**Background**

Crews who inspect bridges, masts and roofs need pictures from below, from the side and from above, each tagged with an exact position. They need a small four-rotor aircraft with a stabilised two-lens camera and RTK satellite positioning. A crew carries it by car and flies it within minutes.

**Goals**

- Take two 12-megapixel pictures at once, aiming straight up, straight ahead and straight down. Keep the horizon level in 25 degree banks.
- Hover for 18 minutes without a payload.
- Carry a 0.7 kg payload, up to 60 mm deep, underneath. Payloads have four M3 holes on 84 x 60 mm.
- Hold the satellite antenna at least 100 mm above the body in flight.
- Let the crew change battery and propellers without tools, and make it impossible to fit either the wrong way.

**Constraints**

- With propellers off and antennas stowed it fits a space of 600 x 600 x 300 mm.
- Take-off mass with payload is at most 3.6 kg.
- It flies on the crews' present battery: 22.2 V, 4.5 Ah, 600 g, 125 x 100 x 48 mm. Contacts are at one end. A channel 5 mm deep runs along each side, one 30 mm wide with a catch lug in it, the other 18 mm wide and closed at the end away from the contacts.
- It withstands 70 N upward on one foot in a hard landing, 20 N from a hand on the camera, and 60 N downward on the battery's mounting.
- It works outdoors in dry, dusty weather. No dust may reach the image sensors.
- Control and video run on 2.4 GHz, position corrections on 900 MHz.
- We build 150 a year. The maker is a small machine shop that can't cut carbon laminate, and the volume doesn't pay for injection moulds.

# The design

**What the loads come to**

I plan for 2.9 kg without payload, which leaves the payload's 0.7 kg under the 3.6 kg limit. The 70 N on a foot is a 10 g landing at 2.9 kg (2.9 x 98 / 4 = 71 N). The foot stands under its rotor, 325 mm from the centre, so the landing, not the rotor's 21 N, sizes arms and frame.

**A camera that sees up and down**

A camera under the belly can't look up, and one on top can't look down. I put it ahead of the nose, in a notch of the shell, on two axes. Yawing the aircraft pans it, which saves a third motor.

Pitch turns 180 degrees and roll 30 degrees each way. Pins in the link stop roll 3 degrees beyond that and pitch 30 to 50, so an unpowered camera can't wind up its leads.

Geared servos would bring backlash into the picture, so both axes are direct-drive brushless motors giving 0.04 N m, 0.06 peak. The camera with its cradle weighs about 136 g. A balance error of 3 mm asks 0.136 x 9.81 x 0.003 = 0.004 N m, a tenth of the rating.

A 20 N hand load on the lens tips, 75 mm ahead of the roll motor's front bearing when the camera looks ahead, puts about 270 N on that bearing, because the pair is only 6.1 mm apart. I expect a static rating near 430 N, to be confirmed.

Six rubber isolators carry the gimbal. The camera overhangs them, so the rear two stretch, and pins through them limit that.

**Rotors within a 600 mm case**

Fixed arms with motors 650 mm apart diagonally fit the case, so I avoid folding joints in the thrust path. Neighbouring motors are 460 mm apart. Propellers of nominally 13 inch, drawn 340 mm over their tips, leave 120 mm between them.

Hover at 2.9 kg ideally takes 28.4^1.5 / sqrt(2 x 1.2 x 0.363) = 162 W. At about half efficiency, electronics included, that is 330 W.

The 350 rpm/V motors are rated 0.2 N m, 0.4 peak. Hover needs about 0.15 N m, and 0.15 x 3.6 / 2.9 = 0.19 N m with payload. That is close to the rating and rests on an estimate, so the motors' heat in a loaded hover must be measured before release. Peak torque takes 0.4 / 0.0273 = 15 A a motor, below the controller's 20 A limit. Four motors then draw 59 A, the electronics up to 2 A and a payload up to 4 A more, which is above the battery plug's 60 A rating. Each controller's limit must come down to (60 - 6) / 4 = 13.5 A.

I use 21 N a rotor as a structural load. The real maximum must be measured: if hover takes about 4,700 rpm, the unloaded 8,820 rpm on a full pack's 25.2 V caps thrust only near 7.1 x (8,820 / 4,700)² = 25 N. The 13.5 A limit, or 0.37 N m, would hold it near 7.1 x 0.37 / 0.15 = 17.5 N.

A propeller nut needs a tool. I use bought bayonet propellers, pushed against a wave spring and turned past a detent. The two hands have different lug diameters and widths, so neither propeller enters the other's hub.

**A frame without carbon plate**

The arms are bought carbon tubes, 20 x 18 mm. At the clamp's mouth the landing gives 70 x 206 = 14.4 N m, or 53 MPa.

A single 1.5 mm plate would have to bend: 15.4 N m on a 60 mm strip is 680 MPa, far above 6061's 275. Two plates, 26.5 mm apart between their middles, turn the moment into a pull and a push of 580 N. Each is a laser-cut aluminium ring with diagonals, tied by four milled clamps and four posts. I estimate the frame's peak stress at about 73 MPa, still to be tested.

Each leg has a spring that gives 12 N at rest and 52 N after 14 mm, then a rubber bump. Four legs take 4 x 32 x 0.014 = 1.8 J. The weight itself adds 0.5 J over that travel, which leaves a touchdown at about 0.85 m/s at 3.6 kg.

**A battery that fits one way**

The pack is 48 mm high and the plates are 25 mm apart, so it can't lie between them. Above them it would displace the electronics and need a hatch in the shell. It slides in from the rear, into a bent 5052 tray under the frame.

Two printed guides run in its channels. The guide for the 30 mm channel can't enter the 18 mm one, so a pack that is upside down or back to front stops at the mouth. One that is both meets the guide with the closed end of its narrow channel. A spring leaf drops over the lug. Foam pads push an unlatched pack off two short data contacts, and without their data the motors don't arm.

Payload posts are clinched into the tray's floor. They are blind, so a long screw can't reach the cells.

**Antennas that fold**

The disc and whip antennas stand on 4 mm carbon rods that fold 90 degrees. A clamp screw could work loose or be forgotten. A sprung sleeve on each hinge drops 4 mm into a seat when the mast is upright, and is lifted to fold it. Folded, the disc lies in one rear rotor's path and the whip close under the other's blades, so raising them comes before every flight.

**Making 150 a year**

- Plates are laser-cut. Clamps, mounts, hinges and camera housings are milled, and most round pieces turned, from 6061.
- The shell is 1.5 mm ASA sheet, vacuum-formed over one tool and trimmed by router, so its walls lean and it has no undercuts.
- Battery guides, contact block and controller case are printed in ASA, which stands sunlight.
- The lightly loaded rear deck is phenolic laminate.
- Motor stators and magnets, bearings, propellers, radios, receiver, lenses and image sensors are bought.

**Wires that move or hide**

Each arm's feeds run inside its tube to a speed controller under the motor, with slack to draw the controller out. Its transistors give their heat to the aluminium cap through a pad.

Leads that cross the gimbal are tied on both sides of the roll motor and hang in loops, so their plugs carry no pull.

On the flight controller, the control radio's socket lies between those of the correction radio and the RTK receiver, and a lead swapped with either would put 5 V on a data input. All three are still 1 mm sockets in the model. The control radio's must become one with contacts 1.25 mm apart, so that its plug and theirs don't enter each other's sockets.

**Assembly and service**

Motors, arms, gimbal, battery bay and top plate are built as units. Power board, clamps and posts go on the lower plate, then gimbal, bay and arms. The upper plate closes the frame. Electronics, deck and shell follow.

A motor comes off a built arm, once the leg and controller are down, because its four screws lie clear of the tube.

**Check against the brief**

The model below has none of the changes asked for here yet. They, and the buyer's answers, must come before its release.

Nothing senses a folded mast when the motors start, and a blade that hits the disc can throw pieces at the crew. Each mast needs a switch that its sleeve closes in the seat, and the motors mustn't arm until both are closed. How a switch reaches through the seat's wall, 1.3 mm thick at the sides, and where its lead and its socket on the flight controller go, has to be worked out.

- Stowed size: met, about 527 x 515 x 237 mm in a space of 600 x 600 x 300 mm.
- Take-off mass: missed by 26 g on paper. A count piece by piece gives 2,926 g empty, so 3,626 g with full payload. Those 26 g, and what the mast switches weigh, must come off the four clamps and motor mounts; how thin the landing lets them be has to be worked out. The first one is weighed.
- Hover: 99.9 Wh / 330 W = 18.2 minutes, but only to an empty pack. With a fifth held back it is 14.5 minutes, so I count this as missed in practice. Eighteen minutes with that reserve allow only 79.9 Wh / 0.3 h = 266 W. That takes propellers at least 340 x 330 / 266 = 422 mm across, slower motors, and longer arms to keep the blades off the shell and the camera's leads. All this adds mass and reaches further into the picture, so once the hover power, an estimate so far, is measured, I ask the buyer whether some 14.5 minutes will do.
- Payload: holes met, four M3 on 84 x 60 mm. Room met for a depth of 60 mm; the posts end 89 mm above the ground, 72 mm with the legs fully pressed. Until 26 g are saved, the 3.6 kg limit leaves 674 g for it. The tray's floor is to be tested under it.
- Camera aim and horizon: missed when the aircraft pitches. The range, 180 and ±30 degrees, is enough only while it doesn't. Nose down, it can't aim straight up; nose up, it can't aim straight down. The pitch range must grow at both ends, within the 30 to 50 degrees that the pins leave; how far the leads' loops allow it is to be tested. Two 12-megapixel sensors are fitted, but their processor is specified for dual 4K video, 8.3 megapixels a frame. Its maker must confirm that it stores both full pictures at once, or it must be replaced.
- Exact position of each picture: not shown. No lead runs straight from camera to flight controller, so how an exposure is matched to its RTK position has to be worked out.
- Satellite antenna: met, its base is 111 mm above the shell, against 100 mm.
- Tool-free changes, no wrong fit: met. The wide guide is 29.6 mm against an 18 mm channel. Clockwise hubs measure 24.2 mm over their lugs, against 23.3 mm inside the other propeller; anticlockwise lugs span 28 degrees, against gaps of 24.
- Foot, 70 N: to be tested.
- Camera, 20 N: to be tested, with the bearing rating confirmed.
- Battery mounting, 60 N: to be tested, with the lower plate that it hangs from. A rear post takes 24 N at 7 mm from the tray wall. On 20 mm of 1 mm flange that is 50 MPa, against a yield of 193. With the payload on, the same 10 g landing puts 40 N on the post, which is 84 MPa.
- Dust: the camera has an O-ring, a sealed grommet and a card plug. To be tested. The bare power and gimbal boards and the speed controllers, whose mounts are slit, need a protective coating, and the open motors a run in dust.
- Radio bands: met by the bought units, 2.4 GHz for control and video, 900 MHz for corrections.
- Volume and shop limits: met, with no injection moulds and no carbon cut in-house.

One weak spot stays open:

- In a level picture the right front propeller probably enters the upper corner. The camera must move further ahead, by a distance to be worked out with the propellers' final size, or the buyer must be asked whether a cropped picture will do.

design.py (build123d, millimetres) builds the pieces and their assembly, and ends with product, the parts list, where each made piece names the folder of its shop programs. Its other words: bodies: what moves as one, the first standing still; joins: how the copies of a body hold; joints: a tree, each at 0 in the pose drawn; stops: copies that meet at the end of a range; springs: their two ends; cables: drawn only; order: each copy with the way it comes from, and how far; show: about six seconds of the product at work; bends: pressed aside as the other moves; limbs: a latch, tab or flap that bends as part of its piece; yearly: how many are made in a year; spec: the ratings, loads, sizes and flows of such a product; drives: what moves each axis; tools: tool points with their payload; balances: it walks, flies, swims or balances. Part 1 of 4:

FILE: design.py
"""Four-rotor RTK inspection aircraft with a two-axis nose gimbal."""

import functools
import math

from build123d import *


# ---- Screw holes
PITCH = {2: 0.4, 2.5: 0.45, 3: 0.5}
CLEAR = {2: 2.2, 2.5: 2.7, 3: 3.4}
LEAD_IN, COUNTERSINK = 0.3, 1.2  # the second sinks an M2 head
BOARD_T = 1.6
WIRE_HOLE = {1: 1.75, 1.5: 2.15}  # in a board, by the lead's square millimetres

# ---- Airframe
DIAGONAL = 650
ARM_R = DIAGONAL / 2
ARM_Z = 170  # height of the arms' axes
ARM_ANGLES = (45, 135, 225, 315)
TUBE_D, TUBE_BORE, TUBE_L = 20, 18, 230
TUBE_FROM = 92  # from the aircraft's centre
TUBE_SEAT = TUBE_D + 0.05
PLUG_PROFILE = [(7.5, 0), (8.5, 0), (9.05, 1), (9.05, 25), (8, 25), (7.5, 24.5)]  # 0.1 tight in the tube
PLUG_GROOVE_R, PLUG_GROOVE = 8.5, (10, 14)  # room for the tip of a clocking screw
CLAMP_R, CLAMP_L, CLAMP_W, CLAMP_H = 105, 28, 32, 25  # root clamps
CLAMP_HOLES = [(x, y) for y in (-12.5, 12.5) for x in (-10, 10)]  # the last two pinch the slit
CLAMP_SLIT, CLAMP_SLIT_Z, CLAMP_WAY, CLAMP_THREAD = 1, 3, 16, 7
CLAMP_WAIST_W, CLAMP_WAIST_D = 24, 16
PLATE_T = 1.5
LOWER_Z = ARM_Z - CLAMP_H / 2 - PLATE_T
UPPER_Z = ARM_Z + CLAMP_H / 2
FLOOR_Z, TOP_Z = LOWER_Z + PLATE_T, UPPER_Z + PLATE_T  # the upper faces of the two plates
LOWER_OUTLINE = [(68, -102), (97, -73), (97, 73), (68, 102)]  # the +x half
UPPER_OUTLINE = [(73, -97), *LOWER_OUTLINE[1:], (24, 102), (18, 109)]  # the tab under the deck carries the status lamp
# Each plate is a ring with two diagonals, which keep the frame from warping
LOWER_WINDOWS = [(0, -37, 45, 12), (0, -102, 44, 24), (0, -70, 66, 24)]  # x, y, width, length
LOWER_SIDES, LOWER_MIDDLE = [[(38, -22), (82, -36), (82, 34), (72, 43), (63, 43), (38, 18)]], [(4, 14), (45, 55), (45, 87)]  # the +x windows, and half of the middle one
UPPER_WINDOWS = [(0, 26, 26, 14), (0, -99, 34, 18)]
UPPER_SIDES, UPPER_MIDDLE = [[(38, -27), (61, -50), (82, -42), (82, 42), (61, 50), (38, 27)], [(29, 39), (44, 55), (44, 76), (36, 88), (29, 88)]], [(3, -14), (46, -57), (46, -77)]
FRAME_POSTS, POST_D = [(89.5, 0), (0, 95), (-89.5, 0), (0, -85.5)], 6  # tie the plates together midway between the clamps
WINDOW_R = 4

# ---- Motor mounts: x runs outward along the arm, the origin lies where the axes of tube and motor cross
MOUNT_D, MOUNT_TOP, MOUNT_BOTTOM, MOUNT_FLOOR = 47, 12, -17, 2
NECK_X, NECK_W, COLLAR_X = -26, 24, -29
TAB_X, TAB_W, TAB_H = 29.5, 22, 8
TUBE_END_X = TUBE_FROM + TUBE_L - ARM_R
POCKET_D, POCKET_X, SADDLE_X, SADDLE_W, POCKET_R = 42, -7.5, -1, 23, 3.2
MOUNT_WAY, MOUNT_SLIT = 15, 1.5
SPIGOT_D, SPIGOT_H = 44, 2
PINCH_X, PINCH_Z, PINCH_SEAT, PINCH_HEAD, PINCH_EXIT = -17, -12.7, 8, 6, 12
DOWEL_X, DOWEL_SEAT, DOWEL_SPOT = -16, 16, 5  # set screw that clocks the mount on its tube
CAP_SCREW_R, CAP_SCREW_ANGLES, CAP_BOSS_D, CAP_THREAD = 19, (0, 125, -125), 6, 6
CAP_RECESS, CAP_SEAT, CAP_HEAD = SPIGOT_H + BOARD_T + 0.2, 7, 5  # the cap seats on the mount, whatever the board's thickness
CAP_CAVITY_D, CAP_FLOOR, CAP_VENT = 32, 7.5, 4
LEG_D, LEG_BORE, LEG_SOCKET, CAP_H = 14, 12, 14, 24  # legs
CAP_OUTSIDE = [(9, -CAP_H), (9, -11), (MOUNT_D / 2, -CAP_FLOOR), (MOUNT_D / 2, 0)]
CAP_INSIDE = [(SPIGOT_D / 2 + 0.35, 0), (SPIGOT_D / 2 + 0.05, -LEAD_IN), (SPIGOT_D / 2 + 0.05, -CAP_RECESS), (CAP_CAVITY_D / 2, -CAP_RECESS), (CAP_CAVITY_D / 2, -CAP_FLOOR), (CAP_VENT / 2, -CAP_FLOOR)]
CAP_SOCKET = [(CAP_VENT / 2, LEG_SOCKET - CAP_H), (LEG_D / 2 + 0.05, LEG_SOCKET - CAP_H), (LEG_D / 2 + 0.05, LEAD_IN - CAP_H), (LEG_D / 2 + 0.35, -CAP_H)]
ESC_D, ESC_NOTCH = 43.6, 3.2  # speed controller
ESC_PAD, ESC_PAD_T = (5.5, 0, 13, 15), 3.5  # the transistors sink 0.5 into it; it holds the board up and takes their heat to the cap
ESC_POWER, ESC_PHASES, ESC_SIGNAL = [(1.5, 12.5), (1.5, -12.5)], [(5.5, -5.5), (5.5, 0), (5.5, 5.5)], (12, 0)
BULLET_D, BULLET_L = 3.2, 14  # a phase's socket on the controller, with the motor's plug in it
ARM_LAMP_R, ARM_LAMP_ANGLE, ARM_LAMP_SEAT, ARM_LAMP_SPOT, ARM_LAMP_REACH = 13, 115, 9.2, 6, 3  # a lens in each cap, under the controller's lamp: red at the nose, green at the tail
FEED_WAVES, FEED_SWING = 11, 5.5  # an arm's leads snake in its tube, so that the controller can be drawn 30 out of its mount

# ---- Sprung legs, heights from the floor
LEG_FROM, LEG_TO = 40, ARM_Z + MOUNT_BOTTOM - CAP_H + LEG_SOCKET
LEG_TRAVEL, LEG_BUMP = 14, 3  # then the foot meets the sleeve, and its rubber gives this much before the slot ends
LEG_PIN_Z, LEG_PIN_D, LEG_PIN_FIT, LEG_PIN_L = 36, 2.5, 2.48, 12
PLUNGER_D, PLUNGER_FROM, PLUNGER_TO, PLUNGER_SLOT = 8, 4, 52, 2.7
DRAG_RING, DRAG_GROOVE_R, DRAG_GROOVE = (6, 1), 3.2, (46, 47.4)  # an O-ring, squeezed 15%, damps the leg
SPRING_D, SPRING_WIRE, SPRING_COILS, SPRING_FREE, SPRING_FITTED = 7.8, 1.1, 17, 44, 40  # 12 N fitted, 52 N at the bump stop
SLEEVE_FROM, SLEEVE_SPIGOT, SLEEVE_TO, SLEEVE_BORE, SLEEVE_VENT = 28, 60, 94, 8.1, 3
SLEEVE_OUTSIDE = [(LEG_D / 2 - 1, SLEEVE_FROM), (LEG_D / 2, SLEEVE_FROM + 1), (LEG_D / 2, LEG_FROM), (5.95, LEG_FROM), (5.95, SLEEVE_SPIGOT), (5, SLEEVE_SPIGOT + 2), (5, SLEEVE_TO - 0.5), (4.5, SLEEVE_TO)]
PLUNGER_OUTSIDE = [(3.5, PLUNGER_FROM), (PLUNGER_D / 2, PLUNGER_FROM + 0.5), (PLUNGER_D / 2, PLUNGER_TO - LEAD_IN), (3.7, PLUNGER_TO)]
FOOT_H, FOOT_GROOVE_R, FOOT_GROOVE = 14, 3.5, (8, 11)  # the foot's bead snaps into this groove of the plunger
FOOT_BEAD = [(3.9, FOOT_GROOVE[1]), (FOOT_GROOVE_R, FOOT_GROOVE[1] - 0.7), (FOOT_GROOVE_R, FOOT_GROOVE[0] + 0.1), (3.9, FOOT_GROOVE[0])]
FOOT_PROFILE = [(0, 0), (4.5, 0), (6.2, 1.5), (6.6, 5), (6, FOOT_H), (3.9, FOOT_H), *FOOT_BEAD, (3.9, PLUNGER_FROM), (0, PLUNGER_FROM)]

# ---- Rotor motors, 3510 outrunners; heights from the mounting face
MOTOR_D, MOTOR_H, MOTOR_BOLT_R, MOTOR_PILOT_D, MOTOR_BASE_T = 41.8, 23, 15.5, 12, 4.5
MOTOR_BOLT_ANGLES = (45, 107, -107, -45)  # all four lie beside the arm's tube, where a driver reaches them
MOTOR_VENT_R, MOTOR_VENT_D, MOTOR_VENT_ANGLES = 13, 6, (0, 76, 143, 180, -143, -76)
MOTOR_BEARING, MOTOR_BEARINGS_Z = (4, 9, 4), (1, 13.5)  # 684
MOTOR_STATOR = dict(d=35, bore=12.05, z=7.5, stack=10, yoke=18, coil_to=16.2, tooth=2.4, end=2)
MOTOR_RING = dict(d=MOTOR_D, bore=39.4, z0=5.5, z1=19, gap_d=35.6, z=7.5, stack=10)
BASE_OUTSIDE = [(5.68, -1.5), (5.98, -1.2), (5.98, 0), (20, 0), (20.5, 0.5), (20.5, MOTOR_BASE_T), (7.5, MOTOR_BASE_T), (7.5, 7.5), (6, 7.5), (6, 17.2), (5.7, 17.5)]
BEARING_GRIP = 0.005  # by which a seat is smaller than its bearing, a side
MOTOR_SEAT = MOTOR_BEARING[1] / 2 - BEARING_GRIP
BASE_INSIDE = [(4.8, 17.5), (MOTOR_SEAT, 17.2), (MOTOR_SEAT, 13.5), (3.9, 13.5), (3.9, 5), (MOTOR_SEAT, 5), (MOTOR_SEAT, -1.2), (4.8, -1.5)]
BELL_OUTSIDE = [(19.38, 17.7), (19.68, 18), (19.68, 19), (MOTOR_D / 2, 19), (MOTOR_D / 2, 20.5), (17.5, MOTOR_H)]
BELL_INSIDE = [(2.7, 17.5), (2.7, 18.2), (8.7, 18.2), (8.7, 20.7), (18.7, 20.7), (18.7, 17.7)]
BELL_WINDOWS, BELL_WINDOW_R, BELL_WINDOW_W, BELL_WINDOW_Z = 10, 17.4, 7.5, 19.7
SHAFT_D, SHAFT_FROM, SHAFT_TO, SHAFT_FIT, SHAFT_THREAD = 4, 0.2, 34, 3.97, 5.5
HUB_D, HUB_LUG_Z, HUB_H, HUB_ROOT_R, HUB_SCREW_R = 17.7, 3, 4.6, 1.3, 6.3
# The hubs are cut to the three-lug bayonet of the bought 1345 quick-release propellers. By hand of rotation: size over the lugs, a lug's angle, and that of the propeller's gap for it.
# An anticlockwise propeller is too small inside for the other hub, and a clockwise one's gaps are too narrow
BAYONETS = {1: (22.8, 28, 34), -1: (24.2, 20, 24)}
HUB_DOT, HUB_DOT_D, HUB_DOT_DEPTH = (0, 5), 1.5, 0.4  # marks the anticlockwise hubs
LOCK_SPRING = dict(d=25, bore=18, t=0.25, high=1)
LOCK_RING_D, LOCK_RING_BORE, LOCK_RING_T = 25, 18, 0.5  # lies on the spring, and presses on the propeller however the spring has turned

PROP_PITCH, PROP_HUB_D, PROP_HUB_H, PROP_BLADE_Z, PROP_PARKED = 114, 28, 12.5, 8, 90
PROP_TWIST, PROP_DETENT, PROP_LEDGE_R, PROP_BOSS_D, PROP_PILOT, PROP_ROOF = 40, 0.4, 9.8, 7.4, 4.04, 1.7  # the ledges clear the lugs' roots, and the shaft centres the boss
PROP_ROWS = [(11, 13, 5.5), (24, 19, 4.2), (42, 29, 3.4), (62, 33, 2.9), (90, 30, 2.4), (120, 25, 1.9), (148, 20, 1.5), (164, 16, 1.2), (170, 11, 0.9)]  # radius, chord, thickness

# ---- Shell: a control net for the +x half, heights from the rim. Ribs run from tail to nose; each goes from the
# centre line over the spine's edge (7th point), the valley (9th) and the shoulder (12th) down to the forming table.
SHELL_Z, SHELL_WALL, SHELL_SHEET, SHELL_SKIRT = 172, 1, 1.5, 12  # forming thins the sheet to about the wall
SHELL_RIBS = [
    [(0, 122, -12), (14, 122, -12), (25, 122, -12), (33, 122, -12), (40, 122, -12), (46, 122, -12), (52, 122, -12), (59, 122, -12), (66, 122, -12), (78, 122, -12), (91, 122, -12), (102, 113, -12), (109, 105, -12), (113, 96, -12)],
    [(0, 117, 28), (14, 117, 28), (25, 117, 28), (33, 117, 27), (40, 117, 26), (46, 117, 25), (51, 118, 23), (57, 118, 21), (65, 118, 19), (77, 118, 18), (90, 118, 16), (101, 108, 14), (108, 99, 6), (114, 88, -12)],
    [(0, 108, 60), (14, 108, 60), (25, 108, 59), (33, 108, 57), (39, 108, 55), (44, 108, 53), (48, 108, 49), (51, 109, 41), (57, 110, 33), (72, 111, 31), (88, 111, 28), (101, 102, 26), (109, 92, 14), (114, 80, -12)],
    [(0, 88, 65), (14, 88, 65), (25, 88, 63), (33, 88, 61), (39, 88, 59), (44, 88, 57), (48, 88, 54), (50, 88, 45), (53, 88, 37), (68, 88, 40), (88, 88, 36), (104, 85, 31), (110, 79, 16), (113, 71, -12)],
    [(0, 66, 65), (14, 66, 65), (25, 66, 63), (33, 66, 61), (39, 66, 59), (44, 66, 57), (48, 66, 54), (50, 66, 45), (54, 66, 34), (68, 66, 35), (88, 66, 33), (103, 66, 30), (107, 64, 19), (110, 60, -12)],
    [(0, 42, 64), (14, 42, 64), (25, 42, 63), (33, 42, 61), (39, 42, 59), (44, 42, 57), (48, 42, 55), (50, 42, 46), (55, 42, 35), (67, 42, 33), (87, 42, 32), (102, 42, 29), (106, 42, 19), (109, 42, -12)],
    [(0, 16, 62), (14, 16, 62), (25, 16, 61), (33, 16, 60), (39, 16, 58), (44, 16, 57), (48, 16, 55), (50, 16, 47), (53, 16, 34), (64, 16, 33), (86, 16, 32), (102, 16, 29), (106, 16, 19), (109, 16, -12)],
    [(0, -8, 59), (14, -8, 59), (25, -8, 58), (33, -8, 57), (39, -8, 55), (44, -8, 55), (47, -8, 55), (51, -6, 47), (54, -4, 33), (65, -3, 33), (86, -3, 31), (102, -3, 28), (106, -3, 19), (109, -3, -12)],
    [(0, -28, 54), (14, -28, 54), (25, -28, 53), (35, -28, 51), (43, -28, 49), (47, -28, 52), (51, -27, 53), (60, -24, 44), (63, -21, 32), (73, -19, 32), (89, -18, 31), (102, -18, 28), (106, -18, 19), (109, -18, -12)],
    [(0, -48, 49), (15, -48, 49), (28, -48, 48), (42, -49, 46), (52, -49, 43), (57, -47, 48), (61, -45, 49), (73, -40, 40), (76, -37, 30), (84, -35, 31), (94, -33, 30), (103, -32, 28), (106, -32, 19), (109, -32, -12)],
    [(0, -66, 44), (15, -66, 44), (31, -66, 43), (49, -68, 41), (63, -70, 38), (68, -68, 43), (72, -66, 45), (88, -57, 35), (92, -53, 28), (97, -52, 29), (101, -52, 28), (104, -52, 26), (107, -52, 16), (110, -52, -12)],
    [(0, -82, 40), (16, -82, 40), (34, -82, 39), (54, -85, 37), (73, -91, 34), (81, -90, 39), (85, -88, 40), (102, -72, 30), (105, -69, 25), (107, -68, 21), (108, -68, 17), (109, -68, 11), (110, -68, 2), (112, -68, -12)],
    [(0, -94, 37), (19, -94, 37), (37, -94, 36), (56, -98, 34), (75, -114, 32), (91, -117, 33), (97, -113, 34), (112, -94, 24), (115, -90, 20), (116, -88, 16), (117, -86, 11), (117, -85, 5), (117, -83, -2), (118, -82, -12)],
    [(0, -103, 33), (21, -103, 33), (38, -103, 33), (52, -109, 32), (62, -133, 30), (70, -157, 26), (85, -152, 27), (105, -128, 24), (116, -112, 19), (120, -104, 15), (121, -100, 10), (122, -97, 4), (122, -94, -3), (123, -92, -12)],
    [(0, -104, 19), (21, -104, 19), (37, -104, 19), (49, -111, 19), (57, -134, 19), (63, -170, 15), (75, -177, 14), (97, -154, 13), (114, -131, 10), (122, -116, 7), (123, -110, 3), (124, -106, -1), (124, -103, -6), (125, -100, -12)],
    [(0, -107, -12), (21, -107, -12), (36, -107, -12), (46, -113, -12), (54, -135, -12), (60, -172, -12), (74, -183, -12), (98, -160, -12), (115, -136, -12), (122, -124, -12), (125, -118, -12), (126, -114, -12), (126, -111, -12), (126, -108, -12)],
]
NOSE_WALL_Y = SHELL_RIBS[-1][0][1]  # at the forming table
TAIL_CROWN_Y, TAIL_CUT = 72, [(46, 69), (52.5, 66), (53, 78), (107, 136)]  # the hood's edge, the mast's notch, the lobe's edge
TAIL_CUT_R = 3.2
ARM_ARCH_D, NOSE_ARCH_D, NOSE_ARCH_Z = 24, 46, -5
BRACKET_L, BRACKET_W, BRACKET_H, BRACKET_HOLES, BRACKET_THREAD = 23, 8, 6, [(-13, 0), (-19, 0)], 5.5
BRACKET_LEAN, SHELL_GRIP, SHELL_WASHER_T = 6, 1.1, 0.8  # the wall's draft, the room for it, and the rubber washer on it
NOSE_BRACKET, NOSE_BRACKET_TURN, SIDE_BRACKET = (27.5, -103.5), 2, (105.8, 22)  # side screws

# ---- Battery and its bay
PACK_W, PACK_H, PACK_L, PACK_Y, PACK_NOSE, PACK_CAP = 100, 48, 125, -26, 2.5, 4
CHANNELS, CHANNEL_DEPTH, CHANNEL_FLARE = {1: 30, -1: 18}, 5, 2  # their widths, by side: the wide guide can't enter the narrow one, so a pack that is upside down stops at the bay's mouth
CATCH_Y, CATCH_W, CATCH_H, CATCH_L, CATCH_LAND = 86, 9, 4, 10, 2  # the lug in the +x channel
BAY_W, BAY_FROM, BAY_TO, BAY_GAP = 128, -46, 80, 10
BAY_POSTS = [(x, y) for x in (-58, 58) for y in (-42, 56)]
BAY_Z = LOWER_Z - BAY_GAP
TRAY_T, TRAY_BEND_R, TRAY_W, TRAY_H = 1, 1, 103, 49.5
TRAY_Z = BAY_Z - TRAY_H
TRAY_FLOOR_WINDOWS = [(0, 3, 68, 66), (0, 58, 80, 28)]
TRAY_WALL_WINDOWS = [(14, 25, 42, 34)]  # y, height, length, depth
PAYLOAD_Y, PAYLOAD_PITCH, PAYLOAD_POST, PAYLOAD_THREAD = 5, (84, 60), 8, 5  # four M3 posts under the tray, about the centre of mass, take the payload
PAYLOAD_POSTS = [(i * PAYLOAD_PITCH[0] / 2, PAYLOAD_Y + j * PAYLOAD_PITCH[1] / 2) for i in (-1, 1) for j in (-1, 1)]
CLINCH_HOLE = 4.2  # for M3 self-clinching nuts and posts
GUIDE_PLAY, GUIDE_FROM, GUIDE_NOSE, GUIDE_TAPER, GUIDE_RIB, GUIDE_WEB, GUIDE_BOSS = 0.2, -22, 8, 2, 3, 0.9, 2.9
GUIDE_Z, GUIDE_T = TRAY_T + PACK_H / 2, (TRAY_W - PACK_W) / 2 - TRAY_T + CHANNEL_DEPTH - GUIDE_PLAY  # heights in the bay run from the tray's underside
GUIDE_HOLES, LATCH_ROOT = (-14, 42, 51), 55  # the last two hold the latch
OVERTRAVEL = 1.5  # from the latch to the stop: more than twice what the screw holes let the two float
BLOCK_Y, BLOCK_W, BLOCK_H, BLOCK_Z, BLOCK_L, BLOCK_GAP, BLOCK_BEAM, BLOCK_PILOT, BLOCK_PILOT_L = PACK_Y - OVERTRAVEL, 100.6, 44, 24, 18, 59, 19.5, 2.3, 10
BLOCK_SCREWS = [(BLOCK_Y - 12.5, height) for height in (12, 36)]
CONTACT_Z, CONTACT_W, CONTACT_H, CONTACT_SCREW_X, CONTACT_FACE, CONTACT_SEAT, CONTACT_FLANGE = 11, 40, 10, 24, 1, 5, 2
PACK_LOOP_R, PACK_LOOP_OUT = 14, 26  # the slack of the battery's leads
BLADE_PITCH, BLADE_T, BLADE_W, BLADE_SLOT = 3.5, 0.8, 6, 1.4
# How deep each blade stands in a latched pack. The two short ones carry its data, without which the flight controller doesn't arm; four long ones make each pole
BLADES = [2] * 2 + [8] * 8
# Two foam pads hold the pack against the latch with about 45 N; they push one that isn't latched 3.5 out or more, and so off the short blades
BUFFER_X, BUFFER_W, BUFFER_H, BUFFER_T, BUFFER_SQUEEZE = 38, 12, 35, 15, 5
BUFFER_SEAT = BUFFER_T - BUFFER_SQUEEZE - OVERTRAVEL
LATCH_T, LATCH_W, LATCH_R, LATCH_FROM, LATCH_WINDOW_L, LATCH_WINDOW_R, LATCH_PLAY = 0.6, 23, 2.5, 37, 8.5, 0.5, 0.1
LATCH_BEND_Y, LATCH_TAB, LATCH_TAB_ANGLE, LATCH_TIP_R, LATCH_OPEN = 90, 20, 40, 5, 4.5

# ---- Avionics
POWER_X, POWER_FROM, POWER_TO, POWER_CORNER_R, POWER_GAP = 35, -42, 40, 44, 4  # the board's corners are cut square to the arms
POWER_HOLES = [(x, y) for x in (-29, 29) for y in (-13, 13)]
XT30, XT60 = dict(w=10.2, t=5.2, l=8, pitch=5), dict(w=15.6, t=8.1, l=8, pitch=7.2)  # AMASS plugs, without the ends that mate with their sockets
XT30_PINS_R, XT30_LUGS, XT30_SOCKET_L, XT60_SOCKET_L = POWER_CORNER_R - 8, [(5, -5.5), (5, 5.5)], 14.1, 15.5
SOLDER_CUP = 2  # how deep an arm's lead lies in its plug
POWER_SIGNAL = (28.5, 0)  # along and across each arm
POWER_PLUGS = {"controller": (-31, 0), "radio": (8, 27), "gimbal": (-2, -27), "battery": (0, -37), "pack": (-15, -36), "payload": (15.5, -36)}
FC_Y, FC_CASE, FC_BOARD, FC_WALL, FC_FLOOR, FC_SEAT, FC_SPLIT, FC_H, FC_POST = -14, 52, 48, 1.6, 1.4, 3.6, 7, 11.4, 6.4
FC_EARS, FC_EAR_W = [(x, y) for x in (-31, 31) for y in (-17, 17)], 11  # the case floats on four soft balls, at about 35 Hz
FC_GAP = 0.4  # between the rims of case and lid, so that the screws clamp through the posts
FC_HOLES = [(x, y) for x in (-19, 19) for y in (-19, 19)]
FC_PLUGS = {"power": (-18.5, 0), "gimbal": (0, -19), "link": (-10, 19), "radio": (-1.5, 19), "rtk": (8.5, 19), "service": (18.5, -5), "status": (18.5, 6)}
FC_WINDOWS = [(-18.5, 0, 6, 15), (0, -19, 9, 6), (0, 19, 29, 6), (18.5, 0, 6, 21)]
PLUG_H = 4.3  # upright 1 mm sockets
RADIO = dict(at=(0, 63), w=48, l=50, h=12, holes=[(x, y) for x in (-19, 19) for y in (-19, 19)])  # lies flat on the upper plate, which is its heat sink
DIPOLES, DIPOLE_D, DIPOLE_L, DIPOLE_STUD, DIPOLE_STUD_L, DIPOLE_HOLE = [(87, 44), (-87, 44)], 8, 100, 6.35, 7, 6.5  # they hang beside the pack; 1/4-36 studs, as on SMA
RTK = dict(at=(13, 46), w=30, l=44, h=10, holes=[(-10, -17), (10, 17)])
LINK = dict(at=(-16, 46), w=22, l=44, h=10, holes=[(-6, -17), (6, 17)])
STATUS, STATUS_DOME_R = dict(at=(0, 105), w=34, l=12, h=10, holes=[(-12, 0), (12, 0)]), 4.5  # lamp and buzzer, in sight from behind and below

# ---- Rear deck and masts; a mast's lengths run from its pivot
DECK_POST = 20
DECK_Z = TOP_Z + DECK_POST
DECK_OUTLINE = [(38, 19), (38, 85), (64, 109), (34, 137.5)]  # the +x half
DECK_BEVEL_W, DECK_BEVEL_H = 10, 0.7  # along its three rear edges
DECK_POSTS = [(x, y) for x in (-32.5, 32.5) for y in (25, 96)]
MAST_X, MAST_Y, MAST_ANGLE, MAST_PIVOT_H, MAST_SWING = 55, 88.5, 52.5, 9.5, 90
ROD_D, ROD_FROM = 4, 14
# A sprung sleeve on each knuckle rides over the fork, and drops into a seat in it when the mast is upright; it is lifted to fold the mast
FORK_R, FORK_W, FORK_GAP, FORK_FLOOR, FORK_SEAT_D, FORK_SEAT_Z = 9.5, 12.6, 4.6, -3, 10, 5.5
FORK_HOLES, FORK_THREAD = [(-6.5, 0), (6.5, 0)], 5.5
PIVOT_D, PIVOT_FIT, PIVOT_EYE, PIVOT_L = 2.5, 2.48, 2.53, 12
LOCK_BORE, LOCK_ROOM, LOCK_LEDGE, LOCK_L, LOCK_LIP_D, LOCK_PLAY = 6, 8.2, 7.5, 20.5, 11.5, 0.05
LOCK_DROP, LOCK_SPARE = FORK_R - FORK_SEAT_Z, 0.5
LOCK_R = (FORK_SEAT_D - LOCK_PLAY) / 2
LOCK_OUTSIDE = [(LOCK_R - LEAD_IN, 0), (LOCK_R, LEAD_IN), (LOCK_R, LOCK_L - 2), (LOCK_LIP_D / 2, LOCK_L - 2), (LOCK_LIP_D / 2, LOCK_L - LEAD_IN), (LOCK_LIP_D / 2 - LEAD_IN, LOCK_L)]
MAST_SPRING_D, MAST_SPRING_WIRE, MAST_SPRING_COILS, MAST_SPRING_FREE, MAST_SPRING_FITTED = 8, 0.6, 4, 15, 6  # 6 N as it rides, 3.5 N in the seat
KNUCKLE_R, KNUCKLE_BALL_R, KNUCKLE_FLATS, KNUCKLE_FLAT_L, KNUCKLE_L = (LOCK_BORE - LOCK_PLAY) / 2, 2.9, 4.5, 10, 26
KNUCKLE_STOP, KNUCKLE_HEAD = FORK_R + LOCK_LEDGE + LOCK_SPARE, FORK_R + LOCK_LEDGE + MAST_SPRING_FITTED
KNUCKLE_OUTSIDE = [(KNUCKLE_R, 1), (KNUCKLE_R, KNUCKLE_STOP), (3.3, KNUCKLE_STOP), (3.3, KNUCKLE_HEAD), (4.05, KNUCKLE_HEAD), (4.05, KNUCKLE_L)]
SEAT_FROM, SEAT_DEPTH = 141, 10
SEAT_OUTSIDE = [(3, 0), (3.5, 0.5), (3.5, 11.5), (15.5, 11.5), (16, 12), (16, 14)]
DISC_D, DISC_H = 58, 13
WHIP_FROM, WHIP_SOCKET, WHIP_D, WHIP_L, WHIP_STEM_D, WHIP_STEM_L = 92, 30, 15, 39, 10, 44
WHIP_ROWS = [(0, 10.5), (45, 15), (80, 18.5), (91, 17.5)]  # length, size across the corners
COAX_D, COAX_OFFSET, TIES_AT, INLINE_AT, INLINE_L, INLINE_ANGLE = 1.4, 3, (42, 52), 49, 26, 18

# ---- Gimbal: the roll axis lies on the centre line, and the pitch axis crosses it
GIMBAL_Z, PITCH_Y, ROLL_RANGE, PITCH_RANGE = 170, -155, 30, 180
GM_D, GM_L, GM_BASE_T, GM_BOLT_R, GM_CAP_BOLT_R, GM_PILOT_D, GM_CAP_PILOT_D = 33, 14.5, 4, 12.5, 7, 18, 8  # both gimbal motors
GM_SLOT_W, GM_SLOTS = 4, [(5.8, 1), (9.2, GM_BASE_T)]  # radius and height of the ways out for the sensor's leads and the winding's
GM_BEARING, GM_BEARINGS_Z = (5, 13, 4), (1.3, 7.4)  # 695
# The cap is pressed home on shaft head, inner rings and spacer, so no ball takes that force; a wave washer preloads the rear outer ring, which is then bonded
GM_SPACER_D, GM_SPACER_BORE, GM_SPACER_Z = 7, 5.1, GM_BEARINGS_Z[0] + GM_BEARING[2]
GM_SPACER_L, GM_NOSE = GM_BEARINGS_Z[1] - GM_SPACER_Z, GM_BEARINGS_Z[1] + GM_BEARING[2]
GM_SPRING = dict(d=12.8, bore=11, t=0.15, high=0.8)
GM_STATOR = dict(d=28, bore=15.05, z=5.7, stack=4, yoke=18, coil_to=12.8, tooth=1.8, end=1.1)
GM_RING = dict(d=GM_D, bore=31, z0=4.5, z1=12.7, gap_d=28.6, z=5.2, stack=5)
GM_BASE_OUTSIDE = [(8.68, -2), (8.98, -1.7), (8.98, 0), (GM_D / 2 - 0.3, 0), (GM_D / 2, 0.3), (GM_D / 2, GM_BASE_T), (8.7, GM_BASE_T), (8.7, 5.7), (7.5, 5.7), (7.5, GM_NOSE - LEAD_IN), (7.2, GM_NOSE)]
GM_SEAT, GM_SLIP, GM_WAIST, ENCODER_Z = GM_BEARING[1] / 2 - BEARING_GRIP, GM_BEARING[1] / 2 + 0.01, GM_SPACER_Z + GM_SPRING["high"], -1.6
GM_BASE_INSIDE = [(6.75, GM_NOSE), (GM_SEAT, GM_NOSE - LEAD_IN), (GM_SEAT, GM_BEARINGS_Z[1]), (5.5, GM_BEARINGS_Z[1]), (5.5, GM_WAIST), (GM_SLIP, GM_WAIST), (GM_SLIP, ENCODER_Z + LEAD_IN), (6.8, ENCODER_Z), (7.6, ENCODER_Z), (7.6, -2)]
GM_CAP_OUTSIDE = [(GM_SPACER_D / 2, GM_NOSE), (GM_SPACER_D / 2, 11.7), (15.18, 11.7), (15.48, 12), (15.48, 12.7), (GM_D / 2, 12.7), (GM_D / 2, GM_L - 0.5), (GM_D / 2 - 0.5, GM_L), (3.98, GM_L), (3.98, GM_L + 1.7), (3.68, GM_L + 2)]
GM_SHAFT_FIT, GM_MAGNET_D, GM_MAGNET_T, GM_MAGNET_Z = 4.97, 4, 1, -0.2  # the gimbal motor's shaft
GM_SHAFT_OUTSIDE = [(GM_SPACER_D / 2, GM_MAGNET_Z), (GM_SPACER_D / 2, GM_BEARINGS_Z[0]), (2.5, GM_BEARINGS_Z[0]), (2.5, 16), (2.2, 16.3)]
ENCODER_D, ENCODER_T = 15, 0.8
ROLL_FACE_Y, PITCH_FACE_X = -111, 24  # the turning faces of the two motors
ROLL_BACK_Y, PITCH_BACK_X = ROLL_FACE_Y + GM_L, PITCH_FACE_X + GM_L
LINK_T, LINK_H, LINK_BEND_X, LINK_BEND_R, LINK_ROLL_PAD, LINK_PITCH_PAD, LINK_GRIP, LINK_HEAD = 3.5, 14, 24, 3.2, 21, 32, 2, 4.3
STOP_R, STOP_D, STOP_FIT, STOP_L, STOP_TAB_W = 19.5, 3, 2.98, 20, 7  # two pins in the link keep the unpowered gimbal from winding up its leads
PITCH_STOP = polar(STOP_R, -10)  # y and z; the cradle meets it 50 degrees past straight up and 30 past straight down
STOP_EAR_R, STOP_EAR_W, STOP_EAR_ANGLE = 20.5, 6, 46  # on the roll mount; the other pin meets them 3 degrees past the roll range
LINK_TIE_Y, LINK_LEAD_X = 23, PITCH_BACK_X - 0.7  # where the pitch motor's leads are tied to the link
GUARD_Y, GUARD_T, GUARD_L, GUARD_H = -18, 1.5, 8, 8  # from the pitch axis
COVER_OUTSIDE, COVER_HOLLOW = [(8.7, -1.4), (8.97, -1.1), (8.97, 0), (10, 0), (10, 0.4), (5, 1.4)], 16  # hollow over the sensor's board
ROLL_MOUNT_T, LUG_FROM, LUG_TO, LUG_L, LUG_H, ROLL_WIRE_Z, ROLL_WIRE_D = 3, 11, 19, 17, 4.5, 11.5, 3
LUG_HOLES = [(x, y) for x in (-15, 15) for y in (7, 13.5)]
FRONT_ISOLATORS, REAR_ISOLATORS = [(x, -96) for x in (-46, -32, 32, 46)], [(-27, -50), (27, -50)]
ISOLATORS, ISOLATOR_GAP, ISOLATOR_HOLE = FRONT_ISOLATORS + REAR_ISOLATORS, 8, 6
ISOLATOR_LIP, KEEPER_SLACK = 1.6, 1.5  # the overhanging camera stretches the rear isolators
FLOAT_Z = FLOOR_Z + ISOLATOR_GAP
LUG_Z = FLOAT_Z + PLATE_T - GIMBAL_Z
# The leads that cross the gimbal's axes lie in flat sleeves, which are tied to the floating plate on each side of the roll motor; a third holds the video lead under the upper plate
GRIP_X, GRIP_Y, GRIP_W, GRIP_H, GRIP_L, GRIP_WALL, VIDEO_GRIP = 21.6, -98.5, 4.2, 1.7, 12, 0.3, (-11, -4)
GRIP_SHIFTS, TIE_SLOT = (1.5, -3.5, 0), (1.6, 3.4)  # each sleeve's middle, from its tie: pitch leads, camera leads, video lead
TIE_SLOT_X = (GRIP_W + TIE_SLOT[0]) / 2
FLOAT_OUTLINE = [(9, -56), (9, -92.5), (GRIP_X - GRIP_W / 2, -92.5), (GRIP_X - GRIP_W / 2, -103), (51, -103), (51, -90), (33, -72), (33, -45)]  # the +x half
DRIVER_W, DRIVER_L, DRIVER_Y, DRIVER_GAP = 56, 36, -61, 3  # gimbal board
DRIVER_HOLES = [(x, y) for x in (-18, 18) for y in (-67, -50)]
DRIVER_FRONT = {"camera": -23, "imu": -14.5, "roll motor": -4.5, "roll sensor": 4.5, "pitch sensor": 15, "pitch motor": 23.5}
DRIVER_REAR = {"power": (-7, -47), "controller": (5, -47)}

# ---- Camera and cradle: the origin lies where the gimbal's axes cross, the lenses look along z
CAMERA_X, CAMERA_W, CAMERA_L, CAMERA_R = -14.5, 59, 41, 3
CAMERA_BACK, CAMERA_SPLIT, CAMERA_FACE, CAMERA_STEP, CAMERA_BEVEL = -18, 6, 15, 1, 1.2
CAMERA_WALL, CAMERA_FLOOR, CAMERA_CEILING, CAMERA_POST_D, CAMERA_SCREW_Z = 2, 1.5, 12.5, 6.4, -10
CAMERA_RIM, CAMERA_SHOULDER, CAMERA_LEDGE = 8.5, 8.7, 4  # the body's rim stays clear of the front's shoulder, so that the screws clamp the sensor board to the front's ledge
SEAL_CORD, SEAL_GAP, SEAL_TOP, SEAL_PLAY = 1, 0.8, 7.3, 0.1  # an O-ring round the front's spigot is squeezed 20% in the body's mouth, whatever the board's thickness
SEAL_LEAD_IN, SEAL_LEAD_ANGLE = 0.8, 20  # the mouth's lead-in for that ring (ISO 3601-2), with its edges rounded by tumbling; the front's pilot enters the straight bore below it
CAMERA_SCREWS = [(x, y) for x in (-37.5, 8.5) for y in (-15, 15)]
RIB_PITCH, RIB_GAP, RIB_DEPTH, RIB_FROM, RIBS_LONG, RIBS_SHORT = 2.4, 1.5, 0.8, -12, 22, 14
LENS_XS, LENS_D, LENS_THREAD, LENS_FROM, LENS_TOP, LENS_RECESS = (-23, -1), 17, 12, 10, 26, 20  # M12 x 0.5 lens mounts
LENS_SHOULDER = CAMERA_FACE - 0.3  # stands clear of its recess, so that the lens can be screwed to focus
LAMPS, LAMP_D, LAMP_FIT = [(-37, -8), (-37, 8)], 4, 4.1
CAMERA_GROMMET, CAMERA_BUNDLE, LEAD_D, LEAD_R = (-37, 0), 2.8, 1.1, 0.8  # the leads enter through the back, sealed in a grommet, and a tie inside takes their pull
CARD_SLOT, CARD_Z, CARD_LID, CARD_LID_T, CARD_BEAD = (13, 1.6), -14.5, (15, 3.4), 0.7, 0.3  # microSD, shut by a dust plug
# Each image sensor closes a well of its own under its lens, so that no light reaches it from the lamps
WELL_W, WELL_L, WELL_R, WELLS_FROM, WELLS_L = 13.6, 12.6, 2.1, -31.5, 16
IMAGER, IMAGER_T, IMAGER_CHIP = (18, 16), 1, (12.8, 10.5, 1.8)
SENSOR_SLOT_FROM, SENSOR_SLOT_L = -32.5, 17  # the board is slotted round both
SENSOR_PLUGS = {"supply": (-37.5, 6), "imu": (-23.5, 13), "control": (-4, 13)}  # on the sensor board's back
PROCESSOR = dict(at=(CAMERA_X, -3), w=34, l=29, h=5, holes=[(-13, 0), (13, 0)])
CRADLE_T, CRADLE_WEB, CRADLE_PAD, CRADLE_RECESS = 2.5, 3.2, 26, 0.8
CRADLE_OUTLINE = [(PITCH_FACE_X, 13), (14, 17), (1, 23.5), (-31, 23.5), (-41, 17), (-41, 11.5), (3, 11.5), (9, 5), (9, -5), (3, -11.5), (-41, -11.5), (-41, -18.3), (12, -18.3), (PITCH_FACE_X, -13)]
CRADLE_VEE = [(-37, 9), (-33, 14), (3.5, 14), (10, 5.9), (22.5, 0), (5, -8.2), (0, -8.2), (0, 9)]  # it runs on as a rebate along the rear prong

# ---- Grommet and cable ties, from their data sheets
RUBBER_GROMMET_HOLE = 6  # hole in the panel
RUBBER_GROMMET_T = 1.5  # panel thickness
RUBBER_GROMMET_BORE = 4  # bore, for the cable
RUBBER_GROMMET_OD = 9  # flange diameter
RUBBER_GROMMET_F = 1.5  # flange thickness, each side
RUBBER_GROMMET_H = 4.5  # height over all
RUBBER_GROMMET_SKIN = 0  # skin that closes the bore at the outer face, 0 if open
TIE_W, TIE_T, TIE_HEAD_L, TIE_HEAD_W, TIE_HEAD_H = 2.5, 1, 5, 4.7, 3.6


# ======== Sketches and features that many pieces share


def polar(radius, angle):
    return radius * math.cos(math.radians(angle)), radius * math.sin(math.radians(angle))


def bolt_circle(radius, first=45, count=4):
    return [polar(radius, first + k * 360 / count) for k in range(count)]


def plan(place, points):
    """Where points of a piece at that place lie, seen from above."""
    return [tuple((place * Pos(x, y, 0)).position)[:2] for x, y in points]


def both_sides(half):
    return half + [(-x, y) for x, y in reversed(half)]


def outline(points, radius=0, plane=Plane.XY):
    with BuildSketch(plane) as sketch:
        with BuildLine():
            Polyline(*points, close=True)
        make_face()
        if radius:
            fillet(sketch.vertices(), radius)
    return sketch.sketch


def section(profile):
    """Half the section of a round piece, from (radius, height) points."""
    return outline(profile, plane=Plane.XZ)


def windows(boxes, radius=WINDOW_R, plane=Plane.XY):
    with BuildSketch(plane) as sketch:
        for x, y, width, length in boxes:
            with Locations((x, y)):
                RectangleRounded(width, length, radius)
    return sketch.sketch


def discs(points, d, plane=Plane.XY):
    with BuildSketch(plane) as sketch:
        with Locations(*points):
            Circle(d / 2)
    return sketch.sketch


def sector(inner, outer, first, last, z):
    with BuildSketch(Plane.XY.offset(z)) as sketch:
        with BuildLine():
            ThreePointArc(*(polar(inner, a) for a in (first, (first + last) / 2, last)))
            Line(polar(inner, last), polar(outer, last))
            ThreePointArc(*(polar(outer, a) for a in (last, (first + last) / 2, first)))
            Line(polar(outer, first), polar(inner, first))
        make_face()
    return sketch.sketch


def level(z):
    return Plane.XY.offset(z)


def facing(at, normal):
    return Plane(origin=at, z_dir=normal)


def cut(sketch, depth, plane=Plane.XY):
    extrude(sketch, amount=depth, dir=plane.z_dir, mode=Mode.SUBTRACT)


def raised(sketch, height, plane=Plane.XY):
    extrude(sketch, amount=height, dir=plane.z_dir)


def holes(plane, d, depth, points=((0, 0),)):
    """Holes that go into the face on that plane."""
    cut(discs(points, d, plane), -depth, plane)


def tapped(plane, d, depth, points=((0, 0),)):
    """Blind tapped holes, drilled three pitches deeper than their thread."""
    holes(plane, d, depth, points)
    holes(plane, d - PITCH[d], depth + 3 * PITCH[d], points)


def countersinks(plane, d, depth=LEAD_IN, points=((0, 0),)):
    """A 90 degree mouth on holes of diameter d."""
    with Locations(*(plane * Pos(x, y) for x, y in points)):
        Cone(d / 2, d / 2 + depth, depth, align=(Align.CENTER, Align.CENTER, Align.MAX), mode=Mode.SUBTRACT)


def underside(z):
    """The plane of a face that looks down, with x as on top."""
    return Plane(origin=(0, 0, z), x_dir=(1, 0, 0), z_dir=(0, 0, -1))


def flipped(points):
    return [(x, -y) for x, y in points]


def turned(profile):
    with BuildPart() as part:
        revolve(section(profile), Axis.Z)
    return part.part


def tube(d, bore, length, start=0):
    return turned([(bore / 2, start), (d / 2, start), (d / 2, start + length), (bore / 2, start + length)])


def flat_piece(shape, thickness, cut_outs, drilled, radius=WINDOW_R, slots=()):
    """A plate or a bare board; drilled lists (diameter, points), and slots the places where cable ties pass."""
    with BuildPart() as part:
        raised(shape, thickness)
        if cut_outs:
            cut(windows(cut_outs, radius), thickness)
        if slots:
            cut(windows([(x, y, *TIE_SLOT) for x, y in slots], 0.5), thickness)
        for d, points in drilled:
            holes(level(thickness), d, thickness, points)
    return part.part


# ======== Places

ARMS = [Rot(0, 0, angle) for angle in ARM_ANGLES]
CLAMPS = [arm * Pos(CLAMP_R, 0, ARM_Z) for arm in ARMS]
MOUNTS = [arm * Pos(ARM_R, 0, ARM_Z) for arm in ARMS]
MOTORS = [mount * Pos(0, 0, MOUNT_TOP) for mount in MOUNTS]
ROTORS = [motor * Rot(0, 0, PROP_PARKED - angle) for motor, angle in zip(MOTORS, ARM_ANGLES)]
LEGS = [arm * Pos(ARM_R, 0, 0) for arm in ARMS]
MASTS = [Pos(side * MAST_X, MAST_Y, TOP_Z + MAST_PIVOT_H) * Rot(0, 0, 90 - side * (90 - MAST_ANGLE)) for side in (1, -1)]  # disc, whip
ROLL_MOTOR = Location(Plane((0, ROLL_BACK_Y, GIMBAL_Z), x_dir=(0, 0, 1), z_dir=(0, -1, 0)))
PITCH_MOTOR = Location(Plane((PITCH_BACK_X, PITCH_Y, GIMBAL_Z), x_dir=(0, 1, 0), z_dir=(-1, 0, 0)))
GIMBAL_MOTORS = [ROLL_MOTOR, PITCH_MOTOR]
CAMERA = Pos(0, PITCH_Y, GIMBAL_Z)
CAP_SCREWS = [polar(CAP_SCREW_R, angle) for angle in CAP_SCREW_ANGLES]
HUB_SCREWS = bolt_circle(HUB_SCREW_R, 0, 2)
MOTOR_SCREWS = [polar(MOTOR_BOLT_R, angle) for angle in MOTOR_BOLT_ANGLES]
MOTOR_VENTS = [polar(MOTOR_VENT_R, angle) for angle in MOTOR_VENT_ANGLES]
ARM_LAMP = polar(ARM_LAMP_R, ARM_LAMP_ANGLE)
GUIDES = [Pos(side * (TRAY_W / 2 - TRAY_T), 0, TRAY_Z + GUIDE_Z) * Rot(0, -side * 90, 0) for side in CHANNELS]
BRACKETS = [Pos(side * NOSE_BRACKET[0], NOSE_BRACKET[1], TOP_Z + BRACKET_H / 2) * Rot(0, 0, -90 - side * NOSE_BRACKET_TURN) for side in (1, -1)]

BRACKETS += [Pos(side * SIDE_BRACKET[0], SIDE_BRACKET[1], UPPER_Z - BRACKET_H / 2) * Rot(0, 0, 90 - side * 90) for side in (1, -1)]
BRACKET_FACE = Rot(0, 90 - BRACKET_LEAN, 0)
SHELL_SCREWS = [bracket * BRACKET_FACE * Pos(0, 0, SHELL_GRIP + SHELL_WASHER_T) for bracket in BRACKETS]


def unit_holes(unit):
    return plan(Pos(*unit["at"]), unit["holes"])


CLAMP_PLAN = [p for clamp in CLAMPS for p in plan(clamp, CLAMP_HOLES)]
FC_BALLS = plan(Pos(0, FC_Y), FC_EARS)
LOWER_HOLES = [(CLEAR[3], CLAMP_PLAN + FRAME_POSTS + POWER_HOLES + BAY_POSTS), (ISOLATOR_HOLE, ISOLATORS), (DIPOLE_HOLE, DIPOLES)]
UPPER_HOLES = [
    (CLEAR[3], CLAMP_PLAN + [polar(CLAMP_R, angle) for angle in ARM_ANGLES] + FRAME_POSTS + DECK_POSTS),
    (CLINCH_HOLE, unit_holes(RADIO)),
    (ISOLATOR_HOLE, FC_BALLS),
    (CLEAR[2.5], [p for b in BRACKETS for p in plan(b, BRACKET_HOLES)] + [p for m in MASTS for p in plan(m, FORK_HOLES)] + unit_holes(STATUS)),
]
DECK_REAR = both_sides(DECK_OUTLINE[-2:])
DECK_HOLES = [(CLEAR[3], DECK_POSTS), (CLEAR[2.5], unit_holes(RTK) + unit_holes(LINK))]
FLOAT_DRILLED = [(CLEAR[2.5], DRIVER_HOLES + plan(Pos(0, ROLL_BACK_Y), LUG_HOLES)), (ISOLATOR_HOLE, ISOLATORS)]


# ======== Shell


def smoothed(line, steps=3):
    """Points on the cubic B-spline of a control polygon, from its first point to its last."""
    line = [2 * line[0] - line[1], *line, 2 * line[-1] - line[-2]]
    spans = [(k, s / steps) for k in range(len(line) - 3) for s in range(steps)] + [(len(line) - 4, 1)]
    weights = lambda t: ((1 - t) ** 3, 3 * t**3 - 6 * t**2 + 4, 3 * t * (1 + t - t**2) + 1, t**3)
    return [sum((p * w for p, w in zip(line[k:], weights(t))), Vector()) / 6 for k, t in spans]


@functools.cache
def canopy(inset=0.0):
    """The shell's body, down to the forming table; inset by the wall, it is the forming tool."""
    ribs = [smoothed([Vector(p) for p in [(-x, y, z) for x, y, z in rib[:0:-1]] + rib]) for rib in SHELL_RIBS]
    net = [smoothed(list(line)) for line in zip(*ribs)]
    last_i, last_j = len(net) - 1, len(net[0]) - 1

    def point(i, j):
        across = net[min(i + 1, last_i)][j] - net[max(i - 1, 0)][j]
        along = net[i][min(j + 1, last_j)] - net[i][max(j - 1, 0)]
        p = net[i][j] + across.cross(along).normalized() * inset
        return (p.X, p.Y, -SHELL_SKIRT if i in (0, last_i) or j in (0, last_j) else p.Z)

    skin = Face.make_surface_from_array_of_points([[point(i, j) for j in range(last_j + 1)] for i in range(last_i + 1)], tol=0.03, min_deg=3)
    return Solid(Shell([skin, Face(skin.outer_wire())]))


def tail_opening():
    """What the router takes off the tail, seen from above."""
    corner = TAIL_CUT[0]
    with BuildSketch() as sketch:
        with BuildLine():
            ThreePointArc((-corner[0], corner[1]), (0, TAIL_CROWN_Y), corner)
            Polyline(*both_sides(TAIL_CUT))
        make_face()
        fillet([v for v in sketch.vertices() if v.Y < TAIL_CUT[-1][1] - 1], TAIL_CUT_R)
    return sketch.sketch


def make_shell():
    with BuildPart() as shell:
        add(canopy())
        cut(windows([(0, 0, 400, 500)]), -2 * SHELL_SKIRT)
        add(canopy(SHELL_WALL), mode=Mode.SUBTRACT)
        cut(tail_opening().moved(Pos(0, 0, -1)), 100)
        for angle in ARM_ANGLES:
            holes(facing((*polar(190, angle), ARM_Z - SHELL_Z), (*polar(1, angle), 0)), ARM_ARCH_D, 70)
        holes(facing((0, NOSE_WALL_Y - 3, NOSE_ARCH_Z), (0, -1, 0)), NOSE_ARCH_D, 12)
        for screw in SHELL_SCREWS:
            holes(Plane(Pos(0, 0, -SHELL_Z) * screw), CLEAR[3], 4)
    return shell.part


def make_shell_bracket():
    lean = BRACKET_H / 2 * math.tan(math.radians(BRACKET_LEAN))
    side = [(-BRACKET_L, -BRACKET_H / 2), (lean, -BRACKET_H / 2), (-lean, BRACKET_H / 2), (-BRACKET_L, BRACKET_H / 2)]
    with BuildPart() as bracket:
        extrude(outline(side, plane=Plane.XZ), amount=BRACKET_W / 2, both=True)
        holes(level(BRACKET_H / 2), 2.5, BRACKET_H, BRACKET_HOLES)
        tapped(Plane(BRACKET_FACE), 3, BRACKET_THREAD)
    return bracket.part


# ======== Centre frame and arms; the shop has no carbon laminate, so the loaded plates are aluminium and the deck is phenolic laminate


def frame_plate(half, sides, middle):
    """A plate's outline, less its large windows."""
    with BuildSketch() as sketch:
        add(outline(both_sides(half), 5))
        for window in [both_sides(middle), *sides, *([(-x, y) for x, y in reversed(side)] for side in sides)]:
            add(outline(window, WINDOW_R), mode=Mode.SUBTRACT)
    return sketch.sketch


def make_lower_plate():
    return flat_piece(frame_plate(LOWER_OUTLINE, LOWER_SIDES, LOWER_MIDDLE), PLATE_T, LOWER_WINDOWS, LOWER_HOLES)


def make_upper_plate():
    return flat_piece(frame_plate(UPPER_OUTLINE, UPPER_SIDES, UPPER_MIDDLE), PLATE_T, UPPER_WINDOWS, UPPER_HOLES, slots=plan(Pos(*VIDEO_GRIP), both_sides([(TIE_SLOT_X, 0)])))


def make_rear_deck():
    with BuildPart() as deck:
        add(flat_piece(outline(both_sides(DECK_OUTLINE), 2.5), PLATE_T, [], DECK_HOLES))
        for start, end in zip(DECK_REAR, DECK_REAR[1:]):
            outward = (Vector(end) - Vector(start)).cross(Vector(0, 0, 1)).normalized()
            split(bisect_by=facing((*start, PLATE_T - DECK_BEVEL_H), outward * DECK_BEVEL_H + Vector(0, 0, DECK_BEVEL_W)), keep=Keep.BOTTOM)
    return deck.part


def make_root_clamp():
    top, bottom, mouth = level(CLAMP_H / 2), underside(-CLAMP_H / 2), facing((CLAMP_L / 2, 0, 0), (1, 0, 0))
    with BuildPart() as clamp:
        extrude(windows([(0, 0, CLAMP_L, CLAMP_W)], 2), amount=CLAMP_H / 2, both=True)
        holes(top, CLAMP_WAIST_D, CLAMP_H, [(0, side * (CLAMP_WAIST_W + CLAMP_WAIST_D) / 2) for side in (1, -1)])
        holes(mouth, TUBE_SEAT, CLAMP_R + CLAMP_L / 2 - TUBE_FROM)
        holes(mouth, CLAMP_WAY, CLAMP_L)
        countersinks(mouth, TUBE_SEAT, 0.5)
        tapped(top, 3, CLAMP_THREAD, CLAMP_HOLES[:2])
        tapped(bottom, 3, CLAMP_THREAD, flipped(CLAMP_HOLES[:2]))
        holes(top, 3, CLAMP_H, CLAMP_HOLES[2:])
        holes(top, CLEAR[3], CLAMP_H / 2 - CLAMP_SLIT_Z, CLAMP_HOLES[2:])
        holes(top, 3, CLAMP_H / 2)  # the screw that clocks the tube
        with Locations((0, CLAMP_W / 2, CLAMP_SLIT_Z)):
            Box(CLAMP_L, CLAMP_W, CLAMP_SLIT, mode=Mode.SUBTRACT)
    return clamp.part


def make_arm_tube():
    """Along z from its root; a hole at each end takes a clocking screw."""
    with BuildPart() as arm:
        add(tube(TUBE_D, TUBE_BORE, TUBE_L))
        holes(facing((-TUBE_D / 2, 0, CLAMP_R - TUBE_FROM), (-1, 0, 0)), 3.1, 3)
        holes(facing((0, TUBE_D / 2, ARM_R + DOWEL_X - TUBE_FROM), (0, 1, 0)), 3.1, 3)
    return arm.part


def make_tube_plug():
    with BuildPart() as plug:
        revolve(section(PLUG_PROFILE), Axis.Z)
        add(tube(TUBE_D, 2 * PLUG_GROOVE_R, PLUG_GROOVE[1] - PLUG_GROOVE[0], PLUG_GROOVE[0]), mode=Mode.SUBTRACT)
    return plug.part


def mount_outline():
    """The round body, flared into the neck."""
    reach, bearing = math.hypot(NECK_X, NECK_W / 2), math.degrees(math.atan2(NECK_W / 2, NECK_X))
    flare = polar(MOUNT_D / 2, bearing - math.degrees(math.acos(MOUNT_D / 2 / reach)))
    with BuildSketch(level(MOUNT_TOP)) as sketch:
        Circle(MOUNT_D / 2)
        add(outline([(NECK_X, -NECK_W / 2), (flare[0], -flare[1]), flare, (NECK_X, NECK_W / 2)]))
    return sketch.sketch


def mount_tab():
    with BuildSketch(level(MOUNT_TOP)) as sketch:
        Circle(MOUNT_D / 2)
        with Locations((TAB_X / 2, 0)):
            RectangleRounded(TAB_X, TAB_W, 2)
        fillet([v for v in sketch.vertices() if abs(abs(v.Y) - TAB_W / 2) < 0.01 and v.X < TAB_X - 3], 4.2)
    return sketch.sketch


def mount_pocket(z):
    """The room for the controller's leads, round the tube's saddle and the cap's outboard boss."""
    with BuildSketch(level(z)) as sketch:
        Circle(POCKET_D / 2)
        add(outline([(-30, -30), (POCKET_X, -30), (POCKET_X, -SADDLE_W / 2), (SADDLE_X, -SADDLE_W / 2), (SADDLE_X, SADDLE_W / 2), (POCKET_X, SADDLE_W / 2), (POCKET_X, 30), (-30, 30)]), mode=Mode.SUBTRACT)
        add(discs(CAP_SCREWS[:1], CAP_BOSS_D), mode=Mode.SUBTRACT)
        fillet(sketch.vertices().filter_by(lambda v: v.X < SADDLE_X - 1 or v.X > 0 and 1 < abs(v.Y) < CAP_BOSS_D), POCKET_R)
    return sketch.sketch


def make_motor_mount():
    mouth, floor, foot = facing((COLLAR_X, 0, 0), (-1, 0, 0)), MOUNT_TOP - MOUNT_FLOOR, MOUNT_BOTTOM - SPIGOT_H
    with BuildPart() as mount:
        raised(mount_outline(), MOUNT_BOTTOM - MOUNT_TOP)
        raised(mount_tab(), -TAB_H)
        raised(discs([(0, 0)], NECK_W - 0.4, mouth), COLLAR_X - NECK_X, mouth)
        raised(discs([(0, 0)], SPIGOT_D, level(foot)), SPIGOT_H)
        with BuildSketch(level(foot)) as recess:
            Circle(POCKET_D / 2)
            add(discs(CAP_SCREWS, CAP_BOSS_D), mode=Mode.SUBTRACT)
            fillet(recess.vertices().filter_by(lambda v: abs(math.hypot(v.X, v.Y) - POCKET_D / 2) < 0.01), POCKET_R)
        extrude(amount=SPIGOT_H, mode=Mode.SUBTRACT)
        cut(mount_pocket(foot), floor - foot)
        holes(mouth, TUBE_SEAT, TUBE_END_X - COLLAR_X)
        holes(mouth, MOUNT_WAY, SADDLE_X - COLLAR_X + 1)
        countersinks(mouth, TUBE_SEAT, 0.5)
        holes(level(MOUNT_TOP), MOTOR_PILOT_D, MOUNT_FLOOR + 2)
        countersinks(level(MOUNT_TOP), MOTOR_PILOT_D)
        holes(level(MOUNT_TOP), CLEAR[3], MOUNT_FLOOR, MOTOR_SCREWS)
        holes(level(MOUNT_TOP), MOTOR_VENT_D, MOUNT_FLOOR, [(MOTOR_VENT_R, 0)])  # the motor's leads
        tapped(underside(foot), 2.5, CAP_THREAD, CAP_SCREWS)
        pinch = facing((PINCH_X, PINCH_SEAT, PINCH_Z), (0, 1, 0))
        holes(pinch, PINCH_HEAD, -MOUNT_D)
        holes(pinch, CLEAR[3], PINCH_SEAT)
        holes(pinch, 3, MOUNT_D)
        holes(pinch.offset(-PINCH_SEAT - PINCH_EXIT), DOWEL_SPOT, MOUNT_D)
        dowel = facing((DOWEL_X, DOWEL_SEAT, 0), (0, 1, 0))
        holes(dowel, DOWEL_SPOT, -MOUNT_D)
        holes(dowel, 3, DOWEL_SEAT)
        with Locations((SADDLE_X + 1, 0, foot)):
            Box(SADDLE_X + 1 - COLLAR_X, MOUNT_SLIT, -foot, align=(Align.MAX, Align.CENTER, Align.MIN), mode=Mode.SUBTRACT)
    return mount.part


def make_mount_cap():
    with BuildPart() as cap:
        revolve(section(CAP_OUTSIDE + CAP_INSIDE + CAP_SOCKET), Axis.Z)
        holes(level(-CAP_RECESS), CLEAR[2.5], CAP_H, CAP_SCREWS)
        holes(level(-CAP_SEAT), CAP_HEAD, CAP_H, CAP_SCREWS)
        holes(level(-CAP_FLOOR), LAMP_FIT, CAP_H, [ARM_LAMP])
        holes(level(-ARM_LAMP_SEAT), ARM_LAMP_SPOT, CAP_H, [ARM_LAMP])
    return cap.part
